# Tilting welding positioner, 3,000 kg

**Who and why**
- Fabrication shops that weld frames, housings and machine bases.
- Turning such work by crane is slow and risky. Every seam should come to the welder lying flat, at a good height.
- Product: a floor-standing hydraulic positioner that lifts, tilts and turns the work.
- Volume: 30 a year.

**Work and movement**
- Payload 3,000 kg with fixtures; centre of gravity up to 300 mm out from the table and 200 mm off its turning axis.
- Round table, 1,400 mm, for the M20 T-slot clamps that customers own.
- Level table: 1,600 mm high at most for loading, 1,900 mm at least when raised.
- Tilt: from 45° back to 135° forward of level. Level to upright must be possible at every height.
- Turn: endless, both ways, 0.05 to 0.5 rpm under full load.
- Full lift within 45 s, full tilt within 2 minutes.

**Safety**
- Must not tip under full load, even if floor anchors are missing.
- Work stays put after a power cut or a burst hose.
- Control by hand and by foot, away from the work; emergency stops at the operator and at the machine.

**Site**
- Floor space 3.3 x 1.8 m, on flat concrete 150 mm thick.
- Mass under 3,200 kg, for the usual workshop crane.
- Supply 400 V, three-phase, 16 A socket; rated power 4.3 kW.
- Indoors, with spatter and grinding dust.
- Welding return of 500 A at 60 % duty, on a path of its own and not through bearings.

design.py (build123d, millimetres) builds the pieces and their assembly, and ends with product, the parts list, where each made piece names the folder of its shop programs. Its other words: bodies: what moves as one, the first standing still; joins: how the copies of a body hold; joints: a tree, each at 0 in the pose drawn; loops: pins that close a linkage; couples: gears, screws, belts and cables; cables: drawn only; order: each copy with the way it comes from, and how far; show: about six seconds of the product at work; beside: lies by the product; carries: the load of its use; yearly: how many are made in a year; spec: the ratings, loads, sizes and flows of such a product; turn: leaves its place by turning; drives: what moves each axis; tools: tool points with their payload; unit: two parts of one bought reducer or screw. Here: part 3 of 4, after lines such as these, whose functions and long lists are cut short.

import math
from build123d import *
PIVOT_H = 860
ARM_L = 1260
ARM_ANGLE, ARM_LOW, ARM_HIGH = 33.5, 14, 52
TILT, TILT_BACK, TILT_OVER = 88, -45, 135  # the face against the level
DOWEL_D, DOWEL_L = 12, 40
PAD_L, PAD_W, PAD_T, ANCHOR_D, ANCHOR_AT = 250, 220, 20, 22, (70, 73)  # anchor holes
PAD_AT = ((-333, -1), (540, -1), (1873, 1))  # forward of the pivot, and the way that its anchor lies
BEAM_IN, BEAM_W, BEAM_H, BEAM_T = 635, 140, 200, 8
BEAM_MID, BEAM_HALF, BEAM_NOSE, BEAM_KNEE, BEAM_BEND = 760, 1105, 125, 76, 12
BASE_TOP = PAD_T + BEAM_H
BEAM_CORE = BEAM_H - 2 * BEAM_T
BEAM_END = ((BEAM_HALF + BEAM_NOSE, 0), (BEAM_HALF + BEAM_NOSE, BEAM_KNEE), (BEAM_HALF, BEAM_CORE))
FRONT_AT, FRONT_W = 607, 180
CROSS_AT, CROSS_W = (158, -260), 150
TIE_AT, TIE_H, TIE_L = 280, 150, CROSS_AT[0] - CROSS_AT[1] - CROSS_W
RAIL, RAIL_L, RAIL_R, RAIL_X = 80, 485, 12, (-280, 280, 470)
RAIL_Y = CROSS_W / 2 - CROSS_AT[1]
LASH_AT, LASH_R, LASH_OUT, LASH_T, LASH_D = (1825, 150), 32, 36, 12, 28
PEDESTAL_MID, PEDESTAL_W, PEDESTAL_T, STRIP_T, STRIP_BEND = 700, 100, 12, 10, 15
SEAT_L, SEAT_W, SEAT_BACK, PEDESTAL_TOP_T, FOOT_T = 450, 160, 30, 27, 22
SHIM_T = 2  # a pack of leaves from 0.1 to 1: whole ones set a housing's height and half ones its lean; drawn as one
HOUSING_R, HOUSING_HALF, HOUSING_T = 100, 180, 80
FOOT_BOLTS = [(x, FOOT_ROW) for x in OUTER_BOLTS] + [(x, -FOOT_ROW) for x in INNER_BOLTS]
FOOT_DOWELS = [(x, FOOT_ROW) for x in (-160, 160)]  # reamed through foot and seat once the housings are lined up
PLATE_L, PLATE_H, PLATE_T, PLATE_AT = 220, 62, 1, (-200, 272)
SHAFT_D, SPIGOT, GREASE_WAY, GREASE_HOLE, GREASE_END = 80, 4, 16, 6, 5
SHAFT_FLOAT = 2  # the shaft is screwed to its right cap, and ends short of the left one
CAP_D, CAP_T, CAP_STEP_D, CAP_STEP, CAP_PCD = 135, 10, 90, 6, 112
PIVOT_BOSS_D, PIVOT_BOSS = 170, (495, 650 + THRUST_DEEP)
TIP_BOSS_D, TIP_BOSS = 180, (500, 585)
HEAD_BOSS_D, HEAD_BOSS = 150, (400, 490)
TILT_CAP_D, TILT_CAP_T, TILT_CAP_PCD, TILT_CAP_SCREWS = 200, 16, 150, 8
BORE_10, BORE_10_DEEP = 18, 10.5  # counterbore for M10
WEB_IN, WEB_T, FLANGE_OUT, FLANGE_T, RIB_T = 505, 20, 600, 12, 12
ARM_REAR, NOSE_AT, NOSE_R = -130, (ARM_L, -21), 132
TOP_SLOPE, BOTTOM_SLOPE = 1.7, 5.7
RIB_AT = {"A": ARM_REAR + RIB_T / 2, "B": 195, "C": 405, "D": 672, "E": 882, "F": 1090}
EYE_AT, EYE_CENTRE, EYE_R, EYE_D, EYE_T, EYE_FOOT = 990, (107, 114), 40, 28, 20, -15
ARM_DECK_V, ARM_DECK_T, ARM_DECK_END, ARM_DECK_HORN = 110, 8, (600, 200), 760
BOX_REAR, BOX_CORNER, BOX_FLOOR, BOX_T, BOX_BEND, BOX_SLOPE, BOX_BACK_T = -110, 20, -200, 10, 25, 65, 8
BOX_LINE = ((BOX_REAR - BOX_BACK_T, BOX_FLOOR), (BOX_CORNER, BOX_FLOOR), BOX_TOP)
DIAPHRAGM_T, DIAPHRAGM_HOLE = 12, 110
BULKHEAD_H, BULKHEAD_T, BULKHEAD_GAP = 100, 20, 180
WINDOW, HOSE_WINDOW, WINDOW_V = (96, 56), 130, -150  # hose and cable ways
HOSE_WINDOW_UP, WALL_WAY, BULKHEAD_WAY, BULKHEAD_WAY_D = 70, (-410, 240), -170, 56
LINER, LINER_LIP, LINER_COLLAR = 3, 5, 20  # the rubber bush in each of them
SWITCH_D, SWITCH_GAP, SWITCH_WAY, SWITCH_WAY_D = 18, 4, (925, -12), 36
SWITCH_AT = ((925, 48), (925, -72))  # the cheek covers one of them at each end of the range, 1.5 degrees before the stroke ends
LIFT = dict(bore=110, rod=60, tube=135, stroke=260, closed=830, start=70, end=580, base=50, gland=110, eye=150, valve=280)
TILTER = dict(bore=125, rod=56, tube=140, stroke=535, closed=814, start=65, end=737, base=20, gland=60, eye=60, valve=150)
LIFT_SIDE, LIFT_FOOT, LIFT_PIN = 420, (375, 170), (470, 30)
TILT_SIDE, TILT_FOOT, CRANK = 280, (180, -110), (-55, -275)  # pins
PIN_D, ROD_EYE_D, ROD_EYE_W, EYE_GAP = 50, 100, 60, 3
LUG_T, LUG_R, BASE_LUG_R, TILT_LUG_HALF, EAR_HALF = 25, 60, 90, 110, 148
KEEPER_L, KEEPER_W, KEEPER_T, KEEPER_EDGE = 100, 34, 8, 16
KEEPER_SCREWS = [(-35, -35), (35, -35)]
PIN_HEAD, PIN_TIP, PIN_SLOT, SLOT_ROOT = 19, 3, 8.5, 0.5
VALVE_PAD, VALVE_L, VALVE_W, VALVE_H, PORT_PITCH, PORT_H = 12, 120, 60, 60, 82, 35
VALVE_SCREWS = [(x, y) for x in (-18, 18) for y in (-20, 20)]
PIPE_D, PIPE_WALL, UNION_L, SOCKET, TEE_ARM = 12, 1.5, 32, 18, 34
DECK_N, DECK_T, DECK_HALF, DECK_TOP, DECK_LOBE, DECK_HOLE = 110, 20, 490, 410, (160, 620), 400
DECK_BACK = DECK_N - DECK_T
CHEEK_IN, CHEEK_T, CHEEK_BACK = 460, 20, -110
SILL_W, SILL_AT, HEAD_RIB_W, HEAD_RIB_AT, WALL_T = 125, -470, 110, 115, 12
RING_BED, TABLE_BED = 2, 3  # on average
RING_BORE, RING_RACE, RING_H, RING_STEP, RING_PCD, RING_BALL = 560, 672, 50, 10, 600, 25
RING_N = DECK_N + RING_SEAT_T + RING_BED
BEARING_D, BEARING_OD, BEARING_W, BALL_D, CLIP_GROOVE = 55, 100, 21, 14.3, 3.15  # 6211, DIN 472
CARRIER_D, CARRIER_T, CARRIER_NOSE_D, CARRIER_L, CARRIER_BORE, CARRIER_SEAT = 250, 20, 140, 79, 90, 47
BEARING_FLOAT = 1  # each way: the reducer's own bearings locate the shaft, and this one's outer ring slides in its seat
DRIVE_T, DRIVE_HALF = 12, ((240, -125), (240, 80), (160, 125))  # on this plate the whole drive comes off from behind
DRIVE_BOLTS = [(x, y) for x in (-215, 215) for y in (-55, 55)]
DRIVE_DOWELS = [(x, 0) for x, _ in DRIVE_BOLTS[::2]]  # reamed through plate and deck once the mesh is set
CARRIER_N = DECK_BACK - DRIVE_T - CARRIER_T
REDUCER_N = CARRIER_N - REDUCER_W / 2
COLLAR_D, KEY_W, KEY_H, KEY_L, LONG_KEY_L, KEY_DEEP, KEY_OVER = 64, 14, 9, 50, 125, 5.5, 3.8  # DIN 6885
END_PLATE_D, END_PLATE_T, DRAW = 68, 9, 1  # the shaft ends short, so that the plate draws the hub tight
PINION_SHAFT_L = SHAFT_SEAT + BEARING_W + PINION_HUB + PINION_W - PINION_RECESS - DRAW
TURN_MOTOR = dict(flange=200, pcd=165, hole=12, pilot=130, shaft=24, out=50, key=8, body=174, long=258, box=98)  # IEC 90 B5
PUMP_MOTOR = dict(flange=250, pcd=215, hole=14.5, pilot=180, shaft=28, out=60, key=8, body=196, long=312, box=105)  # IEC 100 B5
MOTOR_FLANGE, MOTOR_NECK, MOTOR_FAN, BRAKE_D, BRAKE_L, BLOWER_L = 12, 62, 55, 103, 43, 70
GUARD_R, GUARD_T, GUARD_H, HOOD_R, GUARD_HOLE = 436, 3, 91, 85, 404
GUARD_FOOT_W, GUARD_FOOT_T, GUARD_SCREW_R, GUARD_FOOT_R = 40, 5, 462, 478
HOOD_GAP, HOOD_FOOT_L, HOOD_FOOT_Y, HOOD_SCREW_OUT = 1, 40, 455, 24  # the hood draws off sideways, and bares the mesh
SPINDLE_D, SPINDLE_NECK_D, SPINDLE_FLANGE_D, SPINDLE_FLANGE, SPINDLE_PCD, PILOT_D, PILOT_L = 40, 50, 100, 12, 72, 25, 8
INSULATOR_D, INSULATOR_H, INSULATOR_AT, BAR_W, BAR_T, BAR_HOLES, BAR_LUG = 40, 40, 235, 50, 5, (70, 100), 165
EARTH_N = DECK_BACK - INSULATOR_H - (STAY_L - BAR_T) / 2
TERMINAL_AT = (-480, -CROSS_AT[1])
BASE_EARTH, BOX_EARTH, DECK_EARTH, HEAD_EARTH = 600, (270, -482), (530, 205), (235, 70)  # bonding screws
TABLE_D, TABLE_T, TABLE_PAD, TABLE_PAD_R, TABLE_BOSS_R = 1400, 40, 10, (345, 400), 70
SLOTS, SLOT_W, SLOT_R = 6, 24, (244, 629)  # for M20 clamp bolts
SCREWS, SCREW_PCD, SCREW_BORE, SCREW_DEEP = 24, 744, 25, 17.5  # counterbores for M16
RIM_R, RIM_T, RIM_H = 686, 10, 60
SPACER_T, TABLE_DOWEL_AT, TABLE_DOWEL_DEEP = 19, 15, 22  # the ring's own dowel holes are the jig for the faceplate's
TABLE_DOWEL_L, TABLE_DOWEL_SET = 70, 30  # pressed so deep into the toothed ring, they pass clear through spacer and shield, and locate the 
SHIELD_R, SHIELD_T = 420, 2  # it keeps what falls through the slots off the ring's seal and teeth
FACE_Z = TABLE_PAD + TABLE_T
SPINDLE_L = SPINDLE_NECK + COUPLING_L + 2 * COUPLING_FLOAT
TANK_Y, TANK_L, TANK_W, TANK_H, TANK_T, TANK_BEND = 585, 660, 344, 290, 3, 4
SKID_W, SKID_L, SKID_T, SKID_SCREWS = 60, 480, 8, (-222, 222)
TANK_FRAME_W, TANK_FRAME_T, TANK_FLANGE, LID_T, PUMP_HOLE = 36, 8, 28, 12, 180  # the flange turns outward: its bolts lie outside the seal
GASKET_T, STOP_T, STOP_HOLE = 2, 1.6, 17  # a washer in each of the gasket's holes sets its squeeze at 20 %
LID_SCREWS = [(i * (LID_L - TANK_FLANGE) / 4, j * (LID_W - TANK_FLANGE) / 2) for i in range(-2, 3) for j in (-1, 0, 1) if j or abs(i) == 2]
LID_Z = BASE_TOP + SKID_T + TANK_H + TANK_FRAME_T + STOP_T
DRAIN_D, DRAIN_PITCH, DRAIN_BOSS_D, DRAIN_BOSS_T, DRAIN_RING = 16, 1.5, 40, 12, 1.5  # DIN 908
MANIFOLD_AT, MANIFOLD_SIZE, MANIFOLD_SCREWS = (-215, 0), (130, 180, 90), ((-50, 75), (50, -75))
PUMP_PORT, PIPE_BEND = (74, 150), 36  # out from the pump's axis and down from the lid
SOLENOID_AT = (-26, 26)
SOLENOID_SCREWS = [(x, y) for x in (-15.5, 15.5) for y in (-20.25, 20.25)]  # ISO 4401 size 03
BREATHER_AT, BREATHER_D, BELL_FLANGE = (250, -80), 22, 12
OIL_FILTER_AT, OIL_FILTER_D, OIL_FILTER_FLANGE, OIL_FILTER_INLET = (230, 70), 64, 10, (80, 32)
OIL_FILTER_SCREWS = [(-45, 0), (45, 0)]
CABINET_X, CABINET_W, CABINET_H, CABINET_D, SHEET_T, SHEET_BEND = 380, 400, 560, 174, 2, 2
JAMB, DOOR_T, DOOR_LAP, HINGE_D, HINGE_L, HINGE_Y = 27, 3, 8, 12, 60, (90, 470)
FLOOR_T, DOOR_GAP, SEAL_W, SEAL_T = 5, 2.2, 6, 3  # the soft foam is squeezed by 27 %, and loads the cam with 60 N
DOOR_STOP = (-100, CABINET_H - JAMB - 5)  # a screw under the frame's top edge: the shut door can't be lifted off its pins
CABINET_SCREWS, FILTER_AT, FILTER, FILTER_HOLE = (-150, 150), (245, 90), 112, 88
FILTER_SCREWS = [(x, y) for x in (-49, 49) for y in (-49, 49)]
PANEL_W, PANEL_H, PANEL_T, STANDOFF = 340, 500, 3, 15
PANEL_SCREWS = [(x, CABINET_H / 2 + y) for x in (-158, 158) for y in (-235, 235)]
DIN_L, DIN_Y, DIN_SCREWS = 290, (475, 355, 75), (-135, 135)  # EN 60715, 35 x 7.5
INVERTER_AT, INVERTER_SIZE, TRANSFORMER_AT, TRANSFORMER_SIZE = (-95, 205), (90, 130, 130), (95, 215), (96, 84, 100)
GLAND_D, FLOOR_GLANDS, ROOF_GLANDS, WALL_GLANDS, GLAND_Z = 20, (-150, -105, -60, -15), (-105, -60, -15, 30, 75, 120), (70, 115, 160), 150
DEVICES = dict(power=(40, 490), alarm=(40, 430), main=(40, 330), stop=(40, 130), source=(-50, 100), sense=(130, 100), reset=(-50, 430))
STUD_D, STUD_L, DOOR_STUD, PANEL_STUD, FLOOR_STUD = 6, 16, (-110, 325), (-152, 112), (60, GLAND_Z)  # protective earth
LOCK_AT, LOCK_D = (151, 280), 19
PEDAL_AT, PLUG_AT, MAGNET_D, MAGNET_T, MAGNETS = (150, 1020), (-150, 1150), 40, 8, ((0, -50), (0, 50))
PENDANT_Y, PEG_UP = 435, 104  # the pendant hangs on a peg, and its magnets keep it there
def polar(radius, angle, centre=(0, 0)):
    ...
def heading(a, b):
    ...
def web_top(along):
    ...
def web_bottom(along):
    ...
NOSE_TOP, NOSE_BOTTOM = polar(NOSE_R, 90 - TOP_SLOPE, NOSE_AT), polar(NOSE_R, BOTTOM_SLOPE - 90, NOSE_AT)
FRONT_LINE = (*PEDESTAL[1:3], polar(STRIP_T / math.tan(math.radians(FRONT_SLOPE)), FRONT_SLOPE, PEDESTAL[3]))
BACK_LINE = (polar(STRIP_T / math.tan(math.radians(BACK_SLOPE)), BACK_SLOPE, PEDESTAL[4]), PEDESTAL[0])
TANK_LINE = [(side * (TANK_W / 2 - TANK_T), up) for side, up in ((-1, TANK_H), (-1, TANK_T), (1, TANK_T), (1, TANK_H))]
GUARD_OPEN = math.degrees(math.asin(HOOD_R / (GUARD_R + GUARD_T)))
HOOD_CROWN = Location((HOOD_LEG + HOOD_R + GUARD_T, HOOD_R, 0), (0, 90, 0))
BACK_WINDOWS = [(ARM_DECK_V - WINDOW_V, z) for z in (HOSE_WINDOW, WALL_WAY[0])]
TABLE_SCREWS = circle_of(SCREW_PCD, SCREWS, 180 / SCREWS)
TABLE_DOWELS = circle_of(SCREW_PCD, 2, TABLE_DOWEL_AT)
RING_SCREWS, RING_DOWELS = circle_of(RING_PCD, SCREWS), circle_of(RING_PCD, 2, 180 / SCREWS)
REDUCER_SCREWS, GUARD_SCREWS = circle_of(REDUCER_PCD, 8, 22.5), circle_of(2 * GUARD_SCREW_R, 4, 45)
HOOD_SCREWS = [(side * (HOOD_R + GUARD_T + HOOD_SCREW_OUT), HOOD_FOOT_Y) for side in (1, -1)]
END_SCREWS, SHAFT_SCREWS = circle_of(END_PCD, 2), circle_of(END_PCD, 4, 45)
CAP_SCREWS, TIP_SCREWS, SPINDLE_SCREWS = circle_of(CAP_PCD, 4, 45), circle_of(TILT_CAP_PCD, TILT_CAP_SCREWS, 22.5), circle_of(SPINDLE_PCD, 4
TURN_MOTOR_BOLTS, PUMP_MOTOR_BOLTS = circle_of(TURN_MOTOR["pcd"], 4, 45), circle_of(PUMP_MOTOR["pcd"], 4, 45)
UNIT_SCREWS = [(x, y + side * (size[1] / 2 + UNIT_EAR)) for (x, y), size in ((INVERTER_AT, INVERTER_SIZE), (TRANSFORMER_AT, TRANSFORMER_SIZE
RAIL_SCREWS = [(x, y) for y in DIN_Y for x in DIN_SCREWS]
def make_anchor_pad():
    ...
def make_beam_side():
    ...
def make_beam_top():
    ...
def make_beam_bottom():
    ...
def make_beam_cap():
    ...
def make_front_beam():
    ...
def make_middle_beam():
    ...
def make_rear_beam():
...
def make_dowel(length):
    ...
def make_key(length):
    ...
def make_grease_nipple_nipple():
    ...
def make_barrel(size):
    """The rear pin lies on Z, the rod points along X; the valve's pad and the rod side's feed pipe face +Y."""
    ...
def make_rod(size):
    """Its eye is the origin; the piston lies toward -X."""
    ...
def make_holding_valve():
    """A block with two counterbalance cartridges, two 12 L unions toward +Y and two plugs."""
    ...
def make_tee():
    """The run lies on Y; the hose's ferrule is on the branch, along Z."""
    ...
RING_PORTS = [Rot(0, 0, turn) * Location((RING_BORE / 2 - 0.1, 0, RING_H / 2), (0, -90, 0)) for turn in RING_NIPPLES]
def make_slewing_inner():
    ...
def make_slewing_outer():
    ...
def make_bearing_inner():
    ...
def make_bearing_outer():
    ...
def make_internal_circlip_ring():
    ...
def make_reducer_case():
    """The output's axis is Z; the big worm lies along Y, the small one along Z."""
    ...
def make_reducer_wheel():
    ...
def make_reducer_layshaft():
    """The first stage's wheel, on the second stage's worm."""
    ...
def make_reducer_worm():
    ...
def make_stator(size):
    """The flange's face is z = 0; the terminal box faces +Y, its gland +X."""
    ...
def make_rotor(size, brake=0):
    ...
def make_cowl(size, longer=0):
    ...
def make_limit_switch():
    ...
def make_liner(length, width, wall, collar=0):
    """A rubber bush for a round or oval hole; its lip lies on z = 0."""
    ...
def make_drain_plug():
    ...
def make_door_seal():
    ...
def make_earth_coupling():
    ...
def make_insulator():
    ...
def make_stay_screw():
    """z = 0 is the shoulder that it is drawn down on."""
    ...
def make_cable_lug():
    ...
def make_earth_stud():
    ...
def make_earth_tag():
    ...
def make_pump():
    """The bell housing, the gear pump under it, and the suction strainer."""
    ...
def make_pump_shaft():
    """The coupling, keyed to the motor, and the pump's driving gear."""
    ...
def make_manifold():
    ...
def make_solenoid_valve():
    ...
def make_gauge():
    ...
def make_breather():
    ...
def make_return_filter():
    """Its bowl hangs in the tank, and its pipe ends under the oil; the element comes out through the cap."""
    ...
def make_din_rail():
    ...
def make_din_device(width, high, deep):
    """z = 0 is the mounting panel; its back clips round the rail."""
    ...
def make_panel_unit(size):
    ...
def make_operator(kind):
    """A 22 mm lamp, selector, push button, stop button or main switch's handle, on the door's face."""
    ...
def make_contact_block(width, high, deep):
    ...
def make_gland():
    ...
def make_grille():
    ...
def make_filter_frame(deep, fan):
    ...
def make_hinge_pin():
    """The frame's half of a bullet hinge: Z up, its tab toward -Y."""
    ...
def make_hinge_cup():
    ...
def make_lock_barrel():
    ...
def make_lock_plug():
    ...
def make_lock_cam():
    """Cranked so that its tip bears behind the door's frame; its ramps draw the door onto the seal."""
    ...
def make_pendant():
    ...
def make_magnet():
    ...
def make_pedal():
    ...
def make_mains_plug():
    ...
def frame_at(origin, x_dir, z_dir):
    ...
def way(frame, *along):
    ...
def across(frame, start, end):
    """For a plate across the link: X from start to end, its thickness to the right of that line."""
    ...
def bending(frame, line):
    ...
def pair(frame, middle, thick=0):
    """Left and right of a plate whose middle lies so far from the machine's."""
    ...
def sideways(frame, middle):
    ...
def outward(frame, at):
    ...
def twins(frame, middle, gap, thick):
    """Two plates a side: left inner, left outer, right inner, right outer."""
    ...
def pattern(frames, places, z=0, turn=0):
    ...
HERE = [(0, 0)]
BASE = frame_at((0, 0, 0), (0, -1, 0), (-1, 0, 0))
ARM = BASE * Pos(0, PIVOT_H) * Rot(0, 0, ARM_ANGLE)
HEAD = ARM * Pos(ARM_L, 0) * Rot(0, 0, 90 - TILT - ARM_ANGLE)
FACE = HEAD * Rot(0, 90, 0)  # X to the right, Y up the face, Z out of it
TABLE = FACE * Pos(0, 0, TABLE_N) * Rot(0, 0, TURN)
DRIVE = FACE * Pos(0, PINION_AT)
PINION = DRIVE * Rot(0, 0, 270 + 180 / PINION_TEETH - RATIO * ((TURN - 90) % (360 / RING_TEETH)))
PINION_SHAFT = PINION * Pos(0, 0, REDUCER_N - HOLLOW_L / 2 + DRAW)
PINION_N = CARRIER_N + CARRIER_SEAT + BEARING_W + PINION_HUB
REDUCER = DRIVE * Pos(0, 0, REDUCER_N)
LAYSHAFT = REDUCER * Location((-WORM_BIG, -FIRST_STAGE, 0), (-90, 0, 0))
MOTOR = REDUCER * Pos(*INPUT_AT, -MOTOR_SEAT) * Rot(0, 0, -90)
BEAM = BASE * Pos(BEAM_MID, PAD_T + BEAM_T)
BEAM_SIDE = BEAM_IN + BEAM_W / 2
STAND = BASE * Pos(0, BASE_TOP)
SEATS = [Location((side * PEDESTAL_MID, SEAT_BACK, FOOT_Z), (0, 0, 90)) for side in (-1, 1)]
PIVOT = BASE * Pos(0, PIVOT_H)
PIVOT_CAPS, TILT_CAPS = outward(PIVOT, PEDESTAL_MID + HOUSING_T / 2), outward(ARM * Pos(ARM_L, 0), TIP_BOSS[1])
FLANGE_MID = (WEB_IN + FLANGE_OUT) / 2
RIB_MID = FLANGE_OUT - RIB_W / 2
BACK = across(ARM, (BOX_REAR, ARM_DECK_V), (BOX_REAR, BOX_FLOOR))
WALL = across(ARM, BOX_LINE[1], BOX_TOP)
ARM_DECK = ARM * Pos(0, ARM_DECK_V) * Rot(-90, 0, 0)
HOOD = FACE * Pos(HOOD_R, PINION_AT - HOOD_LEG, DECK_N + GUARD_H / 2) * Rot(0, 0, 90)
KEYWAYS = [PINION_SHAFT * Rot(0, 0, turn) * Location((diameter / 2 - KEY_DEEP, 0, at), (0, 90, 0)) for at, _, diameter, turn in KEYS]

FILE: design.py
DRAIN = Location((0, TANK_Y, BASE_TOP + SKID_T), (180, 0, 0))
TANK = BASE * Pos(-TANK_Y, BASE_TOP + SKID_T)
LID = Pos(0, TANK_Y, LID_Z)
PUMP = LID * Pos(0, 0, LID_T)
PUMP_DRIVE = PUMP * Pos(0, 0, BELL_FLANGE) * Rot(0, 180, 0) * Rot(0, 0, 180)
MANIFOLD = PUMP * Pos(*MANIFOLD_AT)
OIL_FILTER = PUMP * Pos(*OIL_FILTER_AT)
CABINET = frame_at((CABINET_X, TANK_Y, BASE_TOP + RAIL + FLOOR_T - SHEET_T), (0, 1, 0), (1, 0, 0))
FLOOR = CABINET * Pos(0, SHEET_T) * Rot(90, 0, 0)
PANEL = CABINET * Pos(0, 0, SHEET_T + STANDOFF + PANEL_T)
DOOR = CABINET * Pos(0, 0, CABINET_D + SHEET_T + DOOR_GAP + DOOR_T)
HINGES = [CABINET * Pos((HINGE_D - CABINET_W) / 2, y, CABINET_D + SHEET_T + HINGE_D / 2 + 0.5) * Rot(-90, 0, 0) * Rot(0, 0, 180) for y in HINGE_Y]
STUDS = [PANEL * Pos(*PANEL_STUD, -PANEL_T), DOOR * Pos(*DOOR_STUD) * Rot(0, 180, 0), FLOOR * Pos(*FLOOR_STUD, FLOOR_T) * Rot(180, 0, 90)]
BONDS = [Location((BASE_EARTH, -CROSS_AT[1], BASE_TOP), (0, 0, 90)), BACK * Pos(*BOX_EARTH, BOX_BACK_T), ARM_DECK * Pos(*DECK_EARTH, ARM_DECK_T), FACE * Pos(*HEAD_EARTH, DECK_BACK) * Rot(0, 180, 0)]
TAGS = [*[stud * Pos(0, 0, thick) for stud, thick in zip(STUDS, (PANEL_T, DOOR_T, FLOOR_T))], *BONDS, BONDS[0] * Location((0, 0, 1), (0, 0, 180))]
LOCK = DOOR * Pos(*LOCK_AT)
WALLS = [CABINET * Pos(side * CABINET_W / 2, 0, FILTER_AT[1]) * Rot(0, side * 90, 0) for side in (-1, 1)]  # front, rear
PENDANT = WALLS[1] * Pos(0, PENDANT_Y)
FILTERS = pattern(WALLS, [(0, FILTER_AT[0])])
WALL_GLAND, FLOOR_GLAND = len(ROOF_GLANDS), len(ROOF_GLANDS + WALL_GLANDS)  # the first of each
GLANDS = [
    *[CABINET * Pos(x, CABINET_H, FILTER_AT[1]) * Rot(-90, 0, 0) for x in ROOF_GLANDS],
    *pattern(WALLS[1:], [(0, y) for y in WALL_GLANDS]),
    *pattern([FLOOR], [(x, GLAND_Z) for x in FLOOR_GLANDS], FLOOR_T),
]
EARTH, SPINDLE = FACE * Pos(0, 0, EARTH_N), TABLE * Rot(180, 0, 0)
INSULATORS = [Location((*TERMINAL_AT, BASE_TOP), (0, 0, -90)), FACE * Pos(INSULATOR_AT, 0, DECK_BACK) * Rot(0, 180, 0)]
LUGS = [INSULATORS[0] * Pos(0, 0, INSULATOR_H) * Rot(0, 0, 90), EARTH * Pos(BAR_LUG, 0, -BAR_T) * Rot(0, 180, 0) * Rot(0, 0, -35)]
SWITCHES = [ARM * Pos(*at, -CHEEK_IN - CHEEK_T - SWITCH_GAP) * Rot(180, 0, 0) for at in SWITCH_AT]


def on_seats(places, z):
    """On the left pedestal, then mirrored on the right one."""
    return [seat * Pos(x, hand * y, z) for seat, hand in zip(SEATS, (1, -1)) for x, y in places]


def lift_pin_at(arm_angle):
    return polar(math.hypot(*LIFT_PIN), arm_angle + heading((0, 0), LIFT_PIN), (0, PIVOT_H))


def crank_at(tilt, arm_angle):
    return polar(math.hypot(*CRANK), 90 - tilt - arm_angle + heading((0, 0), CRANK), (ARM_L, 0))


LIFT_OUT, TILT_OUT = math.dist(LIFT_FOOT, lift_pin_at(ARM_ANGLE)), math.dist(TILT_FOOT, crank_at(TILT, ARM_ANGLE))
LIFTER = bending(BASE, (LIFT_FOOT, lift_pin_at(ARM_ANGLE)))
TILTING = bending(ARM, (TILT_FOOT, crank_at(TILT, ARM_ANGLE))) * Rot(180, 0, 0)
VALVES = [frame * Pos(size["valve"], size["tube"] / 2 + VALVE_PAD) * Rot(-90, 0, 0) for frame, size in ((LIFTER, LIFT), (TILTING, TILTER))]
PORTS = [[valve * Pos(side * PORT_PITCH / 2, 0, PORT_H) for side in (-1, 1)] for valve in VALVES]
HOLDING = [valve * Rot(0, 0, turn) * Pos(0, -side) for valve, side in zip(VALVES, (LIFT_SIDE, TILT_SIDE)) for turn in (0, 180)]
TEES = [*PORTS[0], PORTS[1][0] * Rot(0, -90, 0), PORTS[1][1] * Rot(0, -125, 0)]
# The four kinds of fork: its frame, how far it lies from the middle, and its eye's width
FORKS = [
    (BASE * Pos(*LIFT_FOOT), LIFT_SIDE, LIFT["eye"]),
    (ARM * Pos(*LIFT_PIN) * Rot(0, 0, 180), LIFT_SIDE, ROD_EYE_W),
    (ARM * Pos(*TILT_FOOT) * Rot(0, 0, BOX_SLOPE - 180), TILT_SIDE, TILTER["eye"]),
    (HEAD * Pos(*CRANK) * Rot(0, 0, 90), TILT_SIDE, ROD_EYE_W),
]
FORK_LUGS = [twins(frame, side, eye + 2 * EYE_GAP, LUG_T) for frame, side, eye in FORKS]
PINS = [at for frame, side, eye in FORKS for at in outward(frame, side - eye / 2 - EYE_GAP - LUG_T)]
PIN_TIPS = [at for frame, side, eye in FORKS for at in outward(frame, side + eye / 2 + EYE_GAP + LUG_T + PIN_TIP)]
# On the rails: rail, place along it, width, height, depth
DIN_DEVICES = {
    "Main breaker": (0, [-103], 54, 80, 72), "Control breaker": (0, [-53], 45, 80, 78), "Phase relay": (0, [-19], 22.5, 80, 72),
    "Motor protector": (0, [15], 45, 80, 78), "Power supply": (0, [70], 63, 80, 95), "Transformer fuse": (0, [108], 10, 62, 55), "Control fuse": (0, [120], 10, 62, 55),
    "Contactor": (1, [-100, -50], 45, 77, 86), "Safety relay": (1, [-10], 22.5, 80, 100), "Control relay": (1, [20, 42, 64, 86, 108], 16, 75, 62),
    "Terminal strip": (2, [0], 200, 48, 45),
}

# ---- Where each copy stands
AT = {
    "Anchor pad": [frame_at((side * (BEAM_IN + BEAM_W - PAD_W / 2), -at, PAD_T * (side == end)), (0, -end, 0), (0, 0, -side * end)) for side in (-1, 1) for at, end in PAD_AT],
    "Beam side": twins(BEAM, BEAM_SIDE, BEAM_W - 2 * BEAM_T, BEAM_T),
    "Beam top": sideways(across(BEAM, (BEAM_HALF, BEAM_CORE), (0, BEAM_CORE)), BEAM_SIDE),
    "Beam bottom": sideways(across(BEAM, (-BEAM_HALF - BEAM_NOSE - BEAM_T, 0), (0, 0)), BEAM_SIDE),
    "Beam cap": [bending(BEAM * Pos(0, 0, side * BEAM_SIDE) * Rot(0, turn, 0), BEAM_END) for side in (1, -1) for turn in (0, 180)],
    "Front beam": [BASE * Pos(FRONT_AT, PAD_T + BEAM_H / 2) * Rot(0, 0, 180)],
    "Middle beam": [BASE * Pos(CROSS_AT[0], PAD_T + BEAM_H / 2) * Rot(0, 0, 180)],
    "Rear beam": [BASE * Pos(CROSS_AT[1], PAD_T + BEAM_H / 2)],
    "Tie beam": [at * Rot(0, 90, 0) * Rot(0, 0, 180) for at in pair(BASE * Pos(sum(CROSS_AT) / 2, BASE_TOP - TIE_H / 2), TIE_AT)],
    "Tank rail": [frame_at((x, RAIL_Y + RAIL_L / 2, BASE_TOP - RAIL / 2), (-1, 0, 0), (0, 1, 0)) for x in RAIL_X[:2]],
    "Cabinet rail": [frame_at((RAIL_X[2], RAIL_Y + RAIL_L / 2, BASE_TOP), (-1, 0, 0), (0, 1, 0))],
    "Lashing eye": [frame_at((side * (BEAM_IN - LASH_OUT), -LASH_AT[0] - side * LASH_T / 2, LASH_AT[1]), (-side, 0, 0), (0, side, 0)) for side in (-1, 1)],
    "Base lug": FORK_LUGS[0],
    "Pedestal side": twins(STAND, PEDESTAL_MID, PEDESTAL_W - 2 * PEDESTAL_T, PEDESTAL_T),
    "Pedestal front": pair(bending(STAND, FRONT_LINE), PEDESTAL_MID),
    "Pedestal back": sideways(across(STAND, *BACK_LINE), PEDESTAL_MID),
    "Pedestal top": pattern(SEATS[:1], HERE, -SHIM_T - PEDESTAL_TOP_T),
    "Right pedestal top": pattern(SEATS[1:], HERE, -SHIM_T - PEDESTAL_TOP_T),
    "Housing shim": [SEATS[0] * Pos(0, 0, -SHIM_T), SEATS[1] * Rot(180, 0, 0)],
    "Housing foot": SEATS[:1],
    "Right housing foot": SEATS[1:],
    "Pivot housing": outward(PIVOT, PEDESTAL_MID - HOUSING_T / 2),
    "Housing washer": on_seats(FOOT_BOLTS, FOOT_T),
    "Housing bolt": on_seats(FOOT_BOLTS, FOOT_T + 2.5),
    "Dowel": on_seats(FOOT_DOWELS, FOOT_T - DOWEL_L) + pattern([FACE], RING_DOWELS, RING_N - DOWEL_L / 2) + pattern([DRIVE], DRIVE_DOWELS, DECK_N - DOWEL_L),
    "Pivot shaft": [PIVOT * Pos(0, 0, -SHAFT_FLOAT / 2)],
    "Pivot cap": PIVOT_CAPS[:1],
    "Shaft cap": PIVOT_CAPS[1:],
    "Pivot cap screw": pattern(PIVOT_CAPS, CAP_SCREWS, CAP_T),
    "Shaft screw": pattern(PIVOT_CAPS[1:], SHAFT_SCREWS, CAP_T + CAP_STEP),
    "Rating plate": outward(BASE * Pos(*PLATE_AT), PEDESTAL_MID + PEDESTAL_W / 2)[:1],
    "Foot pin": PINS[:2],
    "Cylinder pin": PINS[2:],
    "Keeper": pattern(PINS, HERE, -KEEPER_T),
    "Keeper screw": pattern(PINS, KEEPER_SCREWS, -KEEPER_T, 180),
    "Grease nipple": PIN_TIPS + pattern(PIVOT_CAPS, HERE, CAP_T + CAP_STEP) + pattern(TILT_CAPS, HERE, TILT_CAP_T)
    + [FACE * Pos(0, 0, RING_N) * port for port in RING_PORTS] + [HOOD * HOOD_CROWN],
    "Lift barrel": pair(LIFTER, LIFT_SIDE),
    "Lift rod": pair(LIFTER * Pos(LIFT_OUT, 0), LIFT_SIDE),
    "Tilt barrel": pair(TILTING, TILT_SIDE),
    "Tilt rod": pair(TILTING * Pos(TILT_OUT, 0), TILT_SIDE),
    "Holding valve": HOLDING,
    "Valve screw": pattern(HOLDING, VALVE_SCREWS, VALVE_H),
    "Tee": TEES,
    "Lift pipe": [port * Rot(side * 90, 0, 0) * Pos(0, 0, TEE_ARM - SOCKET) for side in (1, -1) for port in PORTS[0]],
    "Tilt pipe": [port * Rot(side * 90, 0, 0) * Pos(0, 0, TEE_ARM - SOCKET) for side in (1, -1) for port in PORTS[1]],
    "Left web": pair(ARM, WEB_IN + WEB_T / 2, WEB_T)[:1],
    "Right web": pair(ARM, WEB_IN + WEB_T / 2, WEB_T)[1:],
    "Top flange": sideways(across(ARM, NOSE_TOP, web_top(ARM_REAR)), FLANGE_MID),
    "Bottom flange": sideways(across(ARM, web_bottom(ARM_REAR), NOSE_BOTTOM), FLANGE_MID),
    "Nose flange": pair(ARM * Pos(*NOSE_BOTTOM) * Rot(0, 0, BOTTOM_SLOPE), FLANGE_MID),
    **{f"Rib {letter}": sideways(across(ARM, web_top(at + RIB_T / 2), web_bottom(at + RIB_T / 2)), RIB_MID) for letter, at in RIB_AT.items()},
    "Boss rib": sideways(across(ARM, web_top(RIB_T / 2), (RIB_T / 2, 0)), RIB_MID),
    "Lifting eye": [ARM * Pos(EYE_AT + side * EYE_T / 2, 0, side * (WEB_IN + WEB_T)) * Rot(0, -side * 90, 0) for side in (1, -1)],
    "Arm deck": [ARM_DECK],
    "Belly plate": [bending(ARM, BOX_LINE)],
    "Box back": [BACK],
    "Diaphragm": twins(ARM, TILT_SIDE, TILTER["eye"] + 2 * EYE_GAP + LUG_T - DIAPHRAGM_T, DIAPHRAGM_T),  # one behind each tilt lug
    "Bulkhead": [across(ARM, (at, ARM_DECK_V), (at, 0)) for at in (LIFT_PIN[0] - BULKHEAD_GAP / 2, LIFT_PIN[0] + BULKHEAD_GAP / 2 + BULKHEAD_T)],
    "Lift lug": FORK_LUGS[1],
    "Tilt lug": FORK_LUGS[2],
    "Pivot boss": outward(ARM, PIVOT_BOSS[0]),
    "Pivot bush": outward(ARM, PIVOT_BOSS[1]),
    "Tip boss": pattern(TILT_CAPS, HERE, TIP_BOSS[0] - TIP_BOSS[1]),
    "Tilt pin": pattern(TILT_CAPS, HERE, -SPIGOT),
    "Tilt cap": TILT_CAPS,
    "Tilt cap screw": pattern(TILT_CAPS, TIP_SCREWS + END_SCREWS, TILT_CAP_T - BORE_10_DEEP),
    "Window liner": [at * Rot(0, 0, 90) for at in pattern([BACK], BACK_WINDOWS, BOX_BACK_T) + pattern([WALL], [(HOSE_WINDOW_UP, HOSE_WINDOW), WALL_WAY[::-1]], BOX_T)],
    "Bulkhead liner": [ARM * Location((LIFT_PIN[0] + side * BULKHEAD_GAP / 2, ARM_DECK_V - BULKHEAD_H / 2, BULKHEAD_WAY), (0, -side * 90, 0)) for side in (-1, 1)],
    "Web liner": [ARM * Pos(*SWITCH_WAY, -WEB_IN - WEB_T) * Rot(180, 0, 0)],
    "Limit switch": SWITCHES,
    "Switch nut": [at * Pos(0, 0, face - CHEEK_IN - CHEEK_T - SWITCH_GAP) * Rot(turn, 0, 0) for face, turn in ((WEB_IN + WEB_T, 0), (WEB_IN, 180)) for at in SWITCHES],
    "Head deck": [FACE * Pos(0, 0, DECK_BACK)],
    "Ring seat": [FACE * Pos(0, 0, DECK_N)],
    "Ring bed": [FACE * Pos(0, 0, RING_N - RING_BED)],
    "Cheek": pair(HEAD, CHEEK_IN + CHEEK_T / 2, CHEEK_T),
    "Head sill": [across(HEAD, (DECK_BACK, SILL_AT), (0, SILL_AT))],
    "Head rib": [across(HEAD, (DECK_BACK, at), (0, at)) for at in (-HEAD_RIB_AT - WALL_T, HEAD_RIB_AT)],
    "Crank ear": FORK_LUGS[3],
    "Head boss": outward(HEAD, HEAD_BOSS[0]),
    "Tilt bush": outward(HEAD, HEAD_BOSS[1]),
    "Bearing carrier": [DRIVE * Pos(0, 0, CARRIER_N)],
    "Drive plate": [DRIVE * Pos(0, 0, DECK_BACK - DRIVE_T)],
    "Drive washer": pattern([DRIVE], DRIVE_BOLTS, DECK_BACK - DRIVE_T, 180),
    "Drive bolt": pattern([DRIVE], DRIVE_BOLTS, DECK_BACK - DRIVE_T - 3, 180),
    "Reducer screw": pattern([DRIVE], REDUCER_SCREWS, DECK_BACK),
    "Reducer case": [REDUCER],
    "Reducer wheel": [PINION * Pos(0, 0, REDUCER_N)],
    "Reducer layshaft": [LAYSHAFT],
    "Reducer worm": [MOTOR],
    "Turn motor stator": [MOTOR],
    "Turn motor rotor": [MOTOR],
    "Turn motor brake": pattern([MOTOR], HERE, MOTOR_FAN - TURN_MOTOR["long"] - BRAKE_L),
    "Turn motor cowl": pattern([MOTOR], HERE, MOTOR_FAN - TURN_MOTOR["long"]),
    "Turn motor bolt": pattern([MOTOR], TURN_MOTOR_BOLTS, -MOTOR_FLANGE, 180),
    "Pinion shaft": [PINION_SHAFT],
    "Reducer key": KEYWAYS[:1],
    "Pinion key": KEYWAYS[1:],
    "Bearing inner ring": [PINION * Pos(0, 0, CARRIER_N + CARRIER_SEAT)],
    "Bearing outer ring": [DRIVE * Pos(0, 0, CARRIER_N + CARRIER_SEAT)],
    "Circlip": [DRIVE * Pos(0, 0, CARRIER_N + CARRIER_SEAT + BEARING_W + BEARING_FLOAT)],
    "Pinion": [PINION * Pos(0, 0, PINION_N)],
    "End plate": (END_PLATES := [PINION_SHAFT * Pos(0, 0, -DRAW) * Rot(180, 0, 0), PINION_SHAFT * Pos(0, 0, PINION_SHAFT_L + DRAW), SPINDLE * Pos(0, 0, SPINDLE_L)]),
    "End screw": pattern(END_PLATES, HERE, END_PLATE_T),
    "Slewing ring inner": [FACE * Pos(0, 0, RING_N)],
    "Ring screw": pattern([FACE], RING_SCREWS, RING_N + RING_H),
    "Slewing ring outer": [TABLE * Pos(0, 0, -SHIELD_T - SPACER_T - RING_H)],
    "Guard band": [FACE * Pos(0, 0, DECK_N + GUARD_H / 2) * Rot(0, 0, turn) * Pos(0, -GUARD_R) for turn in (180 + GUARD_OPEN, 0)],
    "Guard hood": [HOOD],
    "Guard cover": [FACE * Pos(0, 0, DECK_N + GUARD_H)],
    "Guard foot": [FACE * Pos(0, 0, DECK_N) * Rot(0, 0, heading((0, 0), at)) for at in GUARD_SCREWS],
    "Hood cover": [FACE * Pos(0, 0, DECK_N + GUARD_H)],
    "Hood foot": [FACE * Pos(0, HOOD_FOOT_Y, DECK_N) * Rot(0, 0, turn) * Pos(HOOD_R + GUARD_T, 0) for turn in (0, 180)],
    "Guard screw": pattern([FACE], GUARD_SCREWS + HOOD_SCREWS, DECK_N + GUARD_FOOT_T),
    "Spacer ring": [TABLE * Pos(0, 0, -SHIELD_T - SPACER_T)],
    "Spatter shield": [TABLE * Pos(0, 0, -SHIELD_T)],
    "Table bed": [TABLE * Rot(0, 0, 360 / SLOTS * k) for k in range(SLOTS)],
    "Table dowel": pattern([TABLE], TABLE_DOWELS, -SHIELD_T - SPACER_T - TABLE_DOWEL_SET),
    "Faceplate": [TABLE],
    "Table rim": [TABLE * Pos(0, 0, TABLE_PAD - RIM_H / 2)],
    "Table screw": pattern([TABLE], TABLE_SCREWS, FACE_Z - SCREW_DEEP),
    "Seat washer": pattern([TABLE], TABLE_SCREWS, FACE_Z - SCREW_DEEP),
    "Earth spindle": [SPINDLE],
    "Spindle screw": pattern([TABLE], SPINDLE_SCREWS, -SPINDLE_FLANGE, 180),
    "Earth coupling": [EARTH],
    "Earth bar": [EARTH * Pos(0, 0, -BAR_T)],
    "Bar bolt": pattern([EARTH], [(x, 0) for x in BAR_HOLES], -BAR_T, 180),
    "Insulator": INSULATORS,
    "Stay screw": pattern(INSULATORS[1:], HERE, INSULATOR_H),
    "Cable lug": LUGS,
    "Terminal bolt": pattern(LUGS, HERE, 4),
    "Terminal nut": [EARTH * Pos(BAR_LUG, 0)],
    "Tank shell": [bending(TANK, TANK_LINE)],
    "Tank end": pair(TANK, (TANK_L - TANK_T) / 2, TANK_T),
    "Tank skid": [Location((x, TANK_Y - SKID_L / 2, BASE_TOP), (0, 0, 90)) for x in RAIL_X[:2]],
    "Skid bolt": [Pos(x, TANK_Y + y, BASE_TOP + SKID_T) for x in RAIL_X[:2] for y in SKID_SCREWS],
    "Drain boss": [DRAIN],
    "Drain ring": pattern([DRAIN], HERE, DRAIN_BOSS_T),
    "Drain plug": pattern([DRAIN], HERE, DRAIN_BOSS_T + DRAIN_RING),
    "Tank frame": [LID * Pos(0, 0, -STOP_T - TANK_FRAME_T)],
    "Tank gasket": [LID * Pos(0, 0, -STOP_T)],
    "Gasket stop": pattern([LID], LID_SCREWS, -STOP_T),
    "Tank lid": [LID],
    "Lid washer": pattern([PUMP], LID_SCREWS),
    "Lid bolt": pattern([PUMP], LID_SCREWS, 1.6),
    "Pump": [PUMP],
    "Pump shaft": [PUMP],
    "Pump motor stator": [PUMP_DRIVE * Rot(0, 0, 90)],
    "Pump motor rotor": [PUMP * Pos(0, 0, BELL_FLANGE) * Rot(180, 0, 0)],
    "Pump motor cowl": pattern([PUMP_DRIVE], HERE, MOTOR_FAN - PUMP_MOTOR["long"]),
    "Pump bolt": pattern([PUMP], PUMP_MOTOR_BOLTS, BELL_FLANGE + MOTOR_FLANGE),
    "Manifold": [MANIFOLD],
    "Pressure pipe": [PUMP * Pos(SOCKET - PUMP_PORT[0], 0, -PUMP_PORT[1])],
    "Manifold screw": pattern([MANIFOLD], MANIFOLD_SCREWS, MANIFOLD_SIZE[2] - 9),
    "Solenoid valve": (SOLENOIDS := pattern([MANIFOLD], [(x, 0) for x in SOLENOID_AT], MANIFOLD_SIZE[2])),
    "Solenoid screw": pattern(SOLENOIDS, SOLENOID_SCREWS, 40),
    "Pressure gauge": [MANIFOLD * Location((0, MANIFOLD_SIZE[1] / 2, MANIFOLD_SIZE[2] / 2), (-90, 0, 0))],
    "Breather": [PUMP * Pos(*BREATHER_AT)],
    "Return filter": [OIL_FILTER],
    "Filter screw": pattern([OIL_FILTER], OIL_FILTER_SCREWS, OIL_FILTER_FLANGE),
    "Cabinet shell": [CABINET * frame_at((CABINET_W / 2 - SHEET_T, CABINET_H / 2, CABINET_D), (0, 0, -1), (0, 1, 0))],
    "Cabinet floor": [FLOOR],
    "Cabinet roof": [CABINET * Pos(0, CABINET_H) * Rot(90, 0, 0)],
    "Door frame": [CABINET * Pos(0, CABINET_H / 2, CABINET_D)],
    "Door seal": [CABINET * Pos(0, CABINET_H / 2, CABINET_D + SHEET_T)],
    "Cabinet screw": [CABINET * Pos(x, SHEET_T, RAIL_X[2] - CABINET_X) * Rot(-90, 0, 0) for x in CABINET_SCREWS],
    "Standoff": pattern([CABINET], PANEL_SCREWS, SHEET_T),
    "Peg": pattern([PENDANT], [(0, PEG_UP)]),
    "Wall screw": pattern([CABINET], PANEL_SCREWS, 0, 180) + pattern([PENDANT], [(0, PEG_UP)], -SHEET_T, 180),
    "Panel screw": pattern([PANEL], PANEL_SCREWS),
    "Mounting panel": [PANEL * Pos(0, 0, -PANEL_T)],
    "DIN rail": pattern([PANEL], [(0, y) for y in DIN_Y]),
    "Unit screw": pattern([PANEL], RAIL_SCREWS, 1) + pattern([PANEL], UNIT_SCREWS, 3),
    **{name: pattern([PANEL], [(x, DIN_Y[rail]) for x in places]) for name, (rail, places, *_) in DIN_DEVICES.items()},
    "Inverter": [PANEL * Pos(*INVERTER_AT)],
    "Transformer": [PANEL * Pos(*TRANSFORMER_AT)],
    "Grille": FILTERS,
    "Filter fan": pattern(FILTERS[:1], HERE, -SHEET_T),
    "Outlet filter": pattern(FILTERS[1:], HERE, -SHEET_T),
    "Grille screw": pattern(FILTERS, FILTER_SCREWS, 8),
    "Cable gland": GLANDS,
    "Gland nut": pattern(GLANDS[:FLOOR_GLAND], HERE, -SHEET_T, 180) + pattern(GLANDS[FLOOR_GLAND:], HERE, -FLOOR_T, 180),
    "Hinge pin": HINGES,
    "Hinge cup": HINGES,
    "Door": [DOOR * Pos(0, 0, -DOOR_T)],
    "Door screw": pattern([DOOR], [DOOR_STOP]),
    "Power lamp": pattern([DOOR], [DEVICES["power"]]),
    "Alarm lamp": pattern([DOOR], [DEVICES["alarm"]]),
    "Main switch handle": pattern([DOOR], [DEVICES["main"]]),
    "Emergency stop": pattern([DOOR], [DEVICES["stop"]]),
    "Reset button": pattern([DOOR], [DEVICES["reset"]]),
    "Selector": pattern([DOOR], [DEVICES["source"], DEVICES["sense"]]),

    "Main switch": pattern([DOOR], [DEVICES["main"]], -DOOR_T),
    "Contact block": pattern([DOOR], [at for name, at in DEVICES.items() if name != "main"], -DOOR_T),
    "Lock barrel": [LOCK],
    "Lock plug": [LOCK],
    "Lock nut": pattern([LOCK], HERE, -DOOR_T, 180),
    "Lock cam": pattern([LOCK], HERE, -16.1),
    "Lock washer": pattern([LOCK], HERE, -16.1, 180),
    "Lock screw": pattern([LOCK], HERE, -16.9, 180),
    "Earth stud": STUDS,
    "Earth tag": TAGS,
    "Earth nut": pattern(TAGS[:3], HERE, 1),
    "Earth screw": pattern([TAGS[-1], *BONDS[1:]], HERE, 1),
    "Pendant": [PENDANT],
    "Magnet": pattern([PENDANT], MAGNETS),
    "Foot switch": [Pos(*PEDAL_AT)],
    "Mains plug": [Location((*PLUG_AT, 33), (0, -90, 0))],
}
# Screws on the arm, the head and the pinion, and those of keepers and caps, are set with medium-strength thread locker
FASTENERS = {
    "Housing bolt": ("ISO4017", 12, 50), "Pivot cap screw": ("ISO10642", 8, 25), "Shaft screw": ("ISO10642", 10, 35), "Keeper screw": ("ISO4017", 10, 25),
    "Valve screw": ("ISO4762", 8, 70), "Tilt cap screw": ("ISO4762", 10, 25), "Reducer screw": ("ISO10642", 12, 50), "Turn motor bolt": ("ISO4017", 10, 25),
    "End screw": ("ISO10642", 12, 35), "Ring screw": ("ISO4762", 16, 70), "Guard screw": ("ISO4762", 8, 20), "Table screw": ("ISO4762", 16, 80),
    "Spindle screw": ("ISO4762", 10, 30), "Bar bolt": ("ISO4017", 10, 20), "Terminal bolt": ("ISO4017", 10, 25), "Skid bolt": ("ISO4762", 8, 20),
    "Lid bolt": ("ISO4017", 8, 25), "Pump bolt": ("ISO4017", 12, 40), "Manifold screw": ("ISO4762", 8, 90), "Solenoid screw": ("ISO4762", 5, 50),
    "Drive bolt": ("ISO4017", 16, 35), "Earth screw": ("ISO4762", 6, 10), "Wall screw": ("ISO4762", 6, 8), "Door screw": ("ISO4762", 6, 16), "Filter screw": ("ISO4762", 8, 20),
    "Cabinet screw": ("ISO4017", 8, 16), "Panel screw": ("ISO4762", 6, 10), "Unit screw": ("ISO4762", 4, 8), "Grille screw": ("ISO4762", 4, 20), "Lock screw": ("ISO4762", 4, 8),
}


def copies(name, part):
    return [at * part for at in AT[name]]


def screws(name):
    return copies(name, make_screw(*FASTENERS[name]))


def clipped(name):
    return copies(name, make_din_device(*DIN_DEVICES[name][2:]))


if __name__ == "__main__":
    assembly = Compound(children=[
        *copies("Anchor pad", make_anchor_pad()),  # Anchor pad
        *copies("Beam side", make_beam_side()),  # Beam side
        *copies("Beam top", make_beam_top()),  # Beam top
        *copies("Beam bottom", make_beam_bottom()),  # Beam bottom
        *copies("Beam cap", make_beam_cap()),  # Beam cap
        *copies("Front beam", make_front_beam()),  # Front beam
        *copies("Middle beam", make_middle_beam()),  # Middle beam
        *copies("Rear beam", make_rear_beam()),  # Rear beam
        *copies("Tie beam", make_tie_beam()),  # Tie beam
        *copies("Tank rail", make_tank_rail()),  # Tank rail
        *copies("Cabinet rail", make_cabinet_rail()),  # Cabinet rail
        *copies("Lashing eye", make_lashing_eye()),  # Lashing eye
        *copies("Base lug", make_base_lug()),  # Base lug
        *copies("Pedestal side", make_pedestal_side()),  # Pedestal side
        *copies("Pedestal front", make_pedestal_front()),  # Pedestal front
        *copies("Pedestal back", make_pedestal_back()),  # Pedestal back
        *copies("Pedestal top", make_pedestal_top()),  # Pedestal top
        *copies("Right pedestal top", make_right_pedestal_top()),  # Right pedestal top
        *copies("Housing shim", make_housing_shim()),  # Housing shim
        *copies("Housing foot", make_housing_foot()),  # Housing foot
        *copies("Right housing foot", make_right_housing_foot()),  # Right housing foot
        *copies("Pivot housing", make_pivot_housing()),  # Pivot housing
        *copies("Housing washer", make_ring(13, 24, 2.5)),  # Housing washer
        *screws("Housing bolt"),  # Housing bolt
        *copies("Dowel", make_dowel(DOWEL_L)),  # Dowel
        *copies("Pivot shaft", make_pivot_shaft()),  # Pivot shaft
        *copies("Pivot cap", make_pivot_cap()),  # Pivot cap
        *copies("Shaft cap", make_shaft_cap()),  # Shaft cap
        *screws("Pivot cap screw"),  # Pivot cap screw
        *screws("Shaft screw"),  # Shaft screw
        *copies("Rating plate", make_rating_plate()),  # Rating plate
        *copies("Foot pin", make_foot_pin()),  # Foot pin
        *copies("Cylinder pin", make_cylinder_pin()),  # Cylinder pin
        *copies("Keeper", make_keeper()),  # Keeper
        *screws("Keeper screw"),  # Keeper screw
        *copies("Grease nipple", make_grease_nipple_nipple()),  # Grease nipple
        *copies("Lift barrel", make_barrel(LIFT)),  # Lift barrel
        *copies("Lift rod", make_rod(LIFT)),  # Lift rod
        *copies("Tilt barrel", make_barrel(TILTER)),  # Tilt barrel
        *copies("Tilt rod", make_rod(TILTER)),  # Tilt rod
        *copies("Holding valve", make_holding_valve()),  # Holding valve
        *screws("Valve screw"),  # Valve screw
        *copies("Tee", make_tee()),  # Tee
        *copies("Lift pipe", make_lift_pipe()),  # Lift pipe
        *copies("Tilt pipe", make_tilt_pipe()),  # Tilt pipe
        *copies("Left web", make_left_web()),  # Left web
        *copies("Right web", make_right_web()),  # Right web
        *copies("Top flange", make_top_flange()),  # Top flange
        *copies("Bottom flange", make_bottom_flange()),  # Bottom flange
        *copies("Nose flange", make_nose_flange()),  # Nose flange
        *copies("Rib A", make_rib_a()),  # Rib A
        *copies("Rib B", make_rib_b()),  # Rib B
        *copies("Rib C", make_rib_c()),  # Rib C
        *copies("Rib D", make_rib_d()),  # Rib D
        *copies("Rib E", make_rib_e()),  # Rib E
        *copies("Rib F", make_rib_f()),  # Rib F
        *copies("Boss rib", make_boss_rib()),  # Boss rib
        *copies("Lifting eye", make_lifting_eye()),  # Lifting eye
        *copies("Arm deck", make_arm_deck()),  # Arm deck
        *copies("Belly plate", make_belly_plate()),  # Belly plate
        *copies("Box back", make_box_back()),  # Box back
        *copies("Diaphragm", make_diaphragm()),  # Diaphragm
        *copies("Bulkhead", make_bulkhead()),  # Bulkhead
        *copies("Lift lug", make_lift_lug()),  # Lift lug
        *copies("Tilt lug", make_tilt_lug()),  # Tilt lug
        *copies("Pivot boss", make_pivot_boss()),  # Pivot boss
        *copies("Pivot bush", make_pivot_bush()),  # Pivot bush
        *copies("Tip boss", make_tip_boss()),  # Tip boss
        *copies("Tilt pin", make_tilt_pin()),  # Tilt pin
        *copies("Tilt cap", make_tilt_cap()),  # Tilt cap
        *screws("Tilt cap screw"),  # Tilt cap screw
        *copies("Window liner", make_liner(*WINDOW, BOX_T)),  # Window liner
        *copies("Bulkhead liner", make_liner(BULKHEAD_WAY_D, BULKHEAD_WAY_D, BULKHEAD_T, LINER_COLLAR)),  # Bulkhead liner
        *copies("Web liner", make_liner(SWITCH_WAY_D, SWITCH_WAY_D, WEB_T)),  # Web liner
        *copies("Limit switch", make_limit_switch()),  # Limit switch
        *copies("Switch nut", make_nut(SWITCH_D, 24, 4)),  # Switch nut
        *copies("Head deck", make_head_deck()),  # Head deck
        *copies("Ring seat", make_ring_seat()),  # Ring seat
        *copies("Ring bed", make_ring_bed()),  # Ring bed
        *copies("Cheek", make_cheek()),  # Cheek
        *copies("Head sill", make_head_sill()),  # Head sill
        *copies("Head rib", make_head_rib()),  # Head rib
        *copies("Crank ear", make_crank_ear()),  # Crank ear
        *copies("Head boss", make_head_boss()),  # Head boss
        *copies("Tilt bush", make_tilt_bush()),  # Tilt bush
        *copies("Bearing carrier", make_bearing_carrier()),  # Bearing carrier
        *copies("Drive plate", make_drive_plate()),  # Drive plate
        *copies("Drive washer", make_ring(17, 30, 3)),  # Drive washer
        *screws("Drive bolt"),  # Drive bolt
        *screws("Reducer screw"),  # Reducer screw
        *copies("Reducer case", make_reducer_case()),  # Reducer case
        *copies("Reducer wheel", make_reducer_wheel()),  # Reducer wheel
        *copies("Reducer layshaft", make_reducer_layshaft()),  # Reducer layshaft
        *copies("Reducer worm", make_reducer_worm()),  # Reducer worm
        *copies("Turn motor stator", make_stator(TURN_MOTOR)),  # Turn motor stator
        *copies("Turn motor rotor", make_rotor(TURN_MOTOR, BRAKE_L)),  # Turn motor rotor
        *copies("Turn motor brake", make_ring(TURN_MOTOR["shaft"] + 6.1, BRAKE_D, BRAKE_L)),  # Turn motor brake
        *copies("Turn motor cowl", make_cowl(TURN_MOTOR, BRAKE_L + BLOWER_L)),  # Turn motor cowl
        *screws("Turn motor bolt"),  # Turn motor bolt
        *copies("Pinion shaft", make_pinion_shaft()),  # Pinion shaft
        *copies("Reducer key", make_key(LONG_KEY_L)),  # Reducer key
        *copies("Pinion key", make_key(KEY_L)),  # Pinion key
        *copies("Bearing inner ring", make_bearing_inner()),  # Bearing inner ring
        *copies("Bearing outer ring", make_bearing_outer()),  # Bearing outer ring
        *copies("Circlip", make_internal_circlip_ring()),  # Circlip
        *copies("Pinion", make_pinion()),  # Pinion
        *copies("End plate", make_end_plate()),  # End plate
        *screws("End screw"),  # End screw
        *copies("Slewing ring inner", make_slewing_inner()),  # Slewing ring inner
        *screws("Ring screw"),  # Ring screw
        *copies("Slewing ring outer", make_slewing_outer()),  # Slewing ring outer
        *copies("Guard band", make_guard_band()),  # Guard band
        *copies("Guard hood", make_guard_hood()),  # Guard hood
        *copies("Guard cover", make_guard_cover()),  # Guard cover
        *copies("Guard foot", make_guard_foot()),  # Guard foot
        *copies("Hood cover", make_hood_cover()),  # Hood cover
        *copies("Hood foot", make_hood_foot()),  # Hood foot
        *screws("Guard screw"),  # Guard screw
        *copies("Spacer ring", make_spacer_ring()),  # Spacer ring
        *copies("Spatter shield", make_spatter_shield()),  # Spatter shield
        *copies("Table bed", make_table_bed()),  # Table bed
        *copies("Table dowel", make_dowel(TABLE_DOWEL_L)),  # Table dowel
        *copies("Faceplate", make_faceplate()),  # Faceplate
        *copies("Table rim", make_table_rim()),  # Table rim
        *screws("Table screw"),  # Table screw
        *copies("Seat washer", make_seat_washer()),  # Seat washer
        *copies("Earth spindle", make_earth_spindle()),  # Earth spindle
        *screws("Spindle screw"),  # Spindle screw
        *copies("Earth coupling", make_earth_coupling()),  # Earth coupling
        *copies("Earth bar", make_earth_bar()),  # Earth bar
        *screws("Bar bolt"),  # Bar bolt
        *copies("Insulator", make_insulator()),  # Insulator
        *copies("Stay screw", make_stay_screw()),  # Stay screw
        *copies("Cable lug", make_cable_lug()),  # Cable lug
        *screws("Terminal bolt"),  # Terminal bolt
        *copies("Terminal nut", make_nut(10, 16, 8.4)),  # Terminal nut
        *copies("Tank shell", make_tank_shell()),  # Tank shell
        *copies("Tank end", make_tank_end()),  # Tank end
        *copies("Tank skid", make_tank_skid()),  # Tank skid
        *screws("Skid bolt"),  # Skid bolt
        *copies("Drain boss", make_drain_boss()),  # Drain boss
        *copies("Drain ring", make_ring(16.2, 19.9, DRAIN_RING)),  # Drain ring
        *copies("Drain plug", make_drain_plug()),  # Drain plug
        *copies("Tank frame", make_tank_frame()),  # Tank frame
        *copies("Tank gasket", make_tank_gasket()),  # Tank gasket
        *copies("Gasket stop", make_ring(8.4, 16, STOP_T)),  # Gasket stop
        *copies("Tank lid", make_tank_lid()),  # Tank lid
        *copies("Lid washer", make_ring(8.4, 16, 1.6)),  # Lid washer
        *screws("Lid bolt"),  # Lid bolt
        *copies("Pump", make_pump()),  # Pump
        *copies("Pump shaft", make_pump_shaft()),  # Pump shaft
        *copies("Pump motor stator", make_stator(PUMP_MOTOR)),  # Pump motor stator
        *copies("Pump motor rotor", make_rotor(PUMP_MOTOR)),  # Pump motor rotor
        *copies("Pump motor cowl", make_cowl(PUMP_MOTOR)),  # Pump motor cowl
        *screws("Pump bolt"),  # Pump bolt
        *copies("Manifold", make_manifold()),  # Manifold
        *copies("Pressure pipe", make_pressure_pipe()),  # Pressure pipe
        *screws("Manifold screw"),  # Manifold screw
        *copies("Solenoid valve", make_solenoid_valve()),  # Solenoid valve
        *screws("Solenoid screw"),  # Solenoid screw
        *copies("Pressure gauge", make_gauge()),  # Pressure gauge
        *copies("Breather", make_breather()),  # Breather
        *copies("Return filter", make_return_filter()),  # Return filter
        *screws("Filter screw"),  # Filter screw
        *copies("Cabinet shell", make_cabinet_shell()),  # Cabinet shell
        *copies("Cabinet floor", make_cabinet_floor()),  # Cabinet floor
        *copies("Cabinet roof", make_cabinet_roof()),  # Cabinet roof
        *copies("Door frame", make_door_frame()),  # Door frame
        *copies("Door seal", make_door_seal()),  # Door seal
        *screws("Cabinet screw"),  # Cabinet screw
        *copies("Standoff", make_nut(6, 10, STANDOFF)),  # Standoff
        *copies("Peg", make_nut(6, 10, STANDOFF)),  # Peg
        *screws("Wall screw"),  # Wall screw
        *screws("Panel screw"),  # Panel screw
        *copies("Mounting panel", make_mounting_panel()),  # Mounting panel
        *copies("DIN rail", make_din_rail()),  # DIN rail
        *screws("Unit screw"),  # Unit screw
        *clipped("Main breaker"),  # Main breaker
        *clipped("Control breaker"),  # Control breaker
        *clipped("Phase relay"),  # Phase relay
        *clipped("Motor protector"),  # Motor protector
        *clipped("Power supply"),  # Power supply
        *clipped("Transformer fuse"),  # Transformer fuse
        *clipped("Control fuse"),  # Control fuse
        *clipped("Contactor"),  # Contactor
        *clipped("Safety relay"),  # Safety relay
        *clipped("Control relay"),  # Control relay
        *clipped("Terminal strip"),  # Terminal strip
        *copies("Inverter", make_panel_unit(INVERTER_SIZE)),  # Inverter
        *copies("Transformer", make_panel_unit(TRANSFORMER_SIZE)),  # Transformer
        *copies("Grille", make_grille()),  # Grille
        *copies("Filter fan", make_filter_frame(25, True)),  # Filter fan
        *copies("Outlet filter", make_filter_frame(12, False)),  # Outlet filter
        *screws("Grille screw"),  # Grille screw
        *copies("Cable gland", make_gland()),  # Cable gland
        *copies("Gland nut", make_nut(GLAND_D, 26, 5)),  # Gland nut
        *copies("Hinge pin", make_hinge_pin()),  # Hinge pin
        *copies("Hinge cup", make_hinge_cup()),  # Hinge cup
        *copies("Door", make_door()),  # Door
        *screws("Door screw"),  # Door screw
        *copies("Power lamp", make_operator("lamp")),  # Power lamp
        *copies("Alarm lamp", make_operator("lamp")),  # Alarm lamp
        *copies("Main switch handle", make_operator("main")),  # Main switch handle
        *copies("Emergency stop", make_operator("stop")),  # Emergency stop
        *copies("Reset button", make_operator("button")),  # Reset button
        *copies("Selector", make_operator("selector")),  # Selector
        *copies("Main switch", make_contact_block(52, 60, 46)),  # Main switch
        *copies("Contact block", make_contact_block(30, 40, 42)),  # Contact block
        *copies("Lock barrel", make_lock_barrel()),  # Lock barrel
        *copies("Lock plug", make_lock_plug()),  # Lock plug
        *copies("Lock nut", make_nut(LOCK_D, 22, 4)),  # Lock nut
        *copies("Lock cam", make_lock_cam()),  # Lock cam
        *copies("Lock washer", make_ring(4.3, 9, 0.8)),  # Lock washer
        *screws("Lock screw"),  # Lock screw
        *copies("Earth stud", make_earth_stud()),  # Earth stud
        *copies("Earth tag", make_earth_tag()),  # Earth tag
        *copies("Earth nut", make_nut(STUD_D, 10, 5.2)),  # Earth nut
        *screws("Earth screw"),  # Earth screw
        *copies("Pendant", make_pendant()),  # Pendant
        *copies("Magnet", make_magnet()),  # Magnet
        *copies("Foot switch", make_pedal()),  # Foot switch
        *copies("Mains plug", make_mains_plug()),  # Mains plug
    ])


# ---- The product
def each(*kinds):
    return [f"{kind}-{k + 1}" for kind in kinds for k in range(len(AT[kind]))]


def some(kind, *numbers):
    return [f"{kind}-{k}" for k in numbers]


def joined(how, many, few):
    """Shares the copies of the longer list out, in order, among those of the shorter."""
    many, few = (each(kind) if isinstance(kind, str) else kind for kind in (many, few))
    many, few = sorted((many, few), key=len, reverse=True)
    return [[name, few[k * len(few) // len(many)], how] for k, name in enumerate(many)]


def welds(kind, *others):
    return [join for other in others for join in joined("weld", kind, other)]


def place_of(name):
    kind, number = name.rsplit("-", 1)
    return AT[kind][int(number) - 1]


def put(kind, along=(0, 0, 1), travel=100):
    """Steps that bring each copy in along an axis of its own; those that come the same way share a step."""
    steps = {}
    for name in each(kind) if isinstance(kind, str) else kind:
        steps.setdefault(tuple(round(v, 6) for v in way(place_of(name), *along)), []).append(name)
    return [{"put": names, "from": list(towards), "travel": travel} for towards, names in steps.items()]


def bring(names, towards, travel=300):
    return [{"put": each(names) if isinstance(names, str) else names, "from": list(towards), "travel": travel}]


def from_sides(kind, travel=150, side=1):
    names = each(kind) if isinstance(kind, str) else kind
    return bring(names[:len(names) // 2], (-side, 0, 0), travel) + bring(names[len(names) // 2:], (side, 0, 0), travel)


def group(name, *steps):
    return [{"group": name, "steps": [step for some_steps in steps for step in some_steps]}]


def first(*names):
    return [{"put": list(names)}]


def pinned(fork):
    """Each pin, with its nipple, goes in from the machine's middle; the keeper slides into its slot."""
    steps = []
    for k in (2 * fork, 2 * fork + 1):
        pin = each("Foot pin", "Cylinder pin")[k]
        inward, clear = Vector(way(PINS[k], 0, 0, -1)), Vector(way(PINS[k], 0, 1, 0)) * 120
        past = TILT_SIDE if fork == 1 else 0  # round the tilt cylinder
        steps += group(f"pin {k + 1}", first(pin), put([f"Grease nipple-{k + 1}"], travel=20))
        steps += [{"put": [f"@pin {k + 1}"], "path": [list(inward * (FORKS[fork][2] + 86 + past / 2)), list(clear)]}]
        steps += [{"put": [f"Keeper-{k + 1}"], "path": [list(clear * -0.1), list(inward * (25 + past)), list(clear * 1.5)]}]
        steps += [{"put": some("Keeper screw", 2 * k + 1, 2 * k + 2), "path": [list(inward * (30 + past)), list(clear * 1.5)]}]
    return steps


def earthed(k):
    return put([f"Earth stud-{k}"], (0, 0, -1), 20) + put([f"Earth tag-{k}"], travel=20) + put([f"Earth nut-{k}"], travel=20)


def bolted_round(kind, frame, travel):
    """Bolts of a motor's flange come in from the side, and then along their holes."""
    return [{"put": [name], "path": [list(Vector(way(place_of(name), 0, 0, 1)) * travel), list(radial(frame, place_of(name)) * 100)]} for name in each(kind)]


def radial(frame, at):
    local = (frame.inverse() * at).position
    return Vector(way(frame, local.X, local.Y, 0))
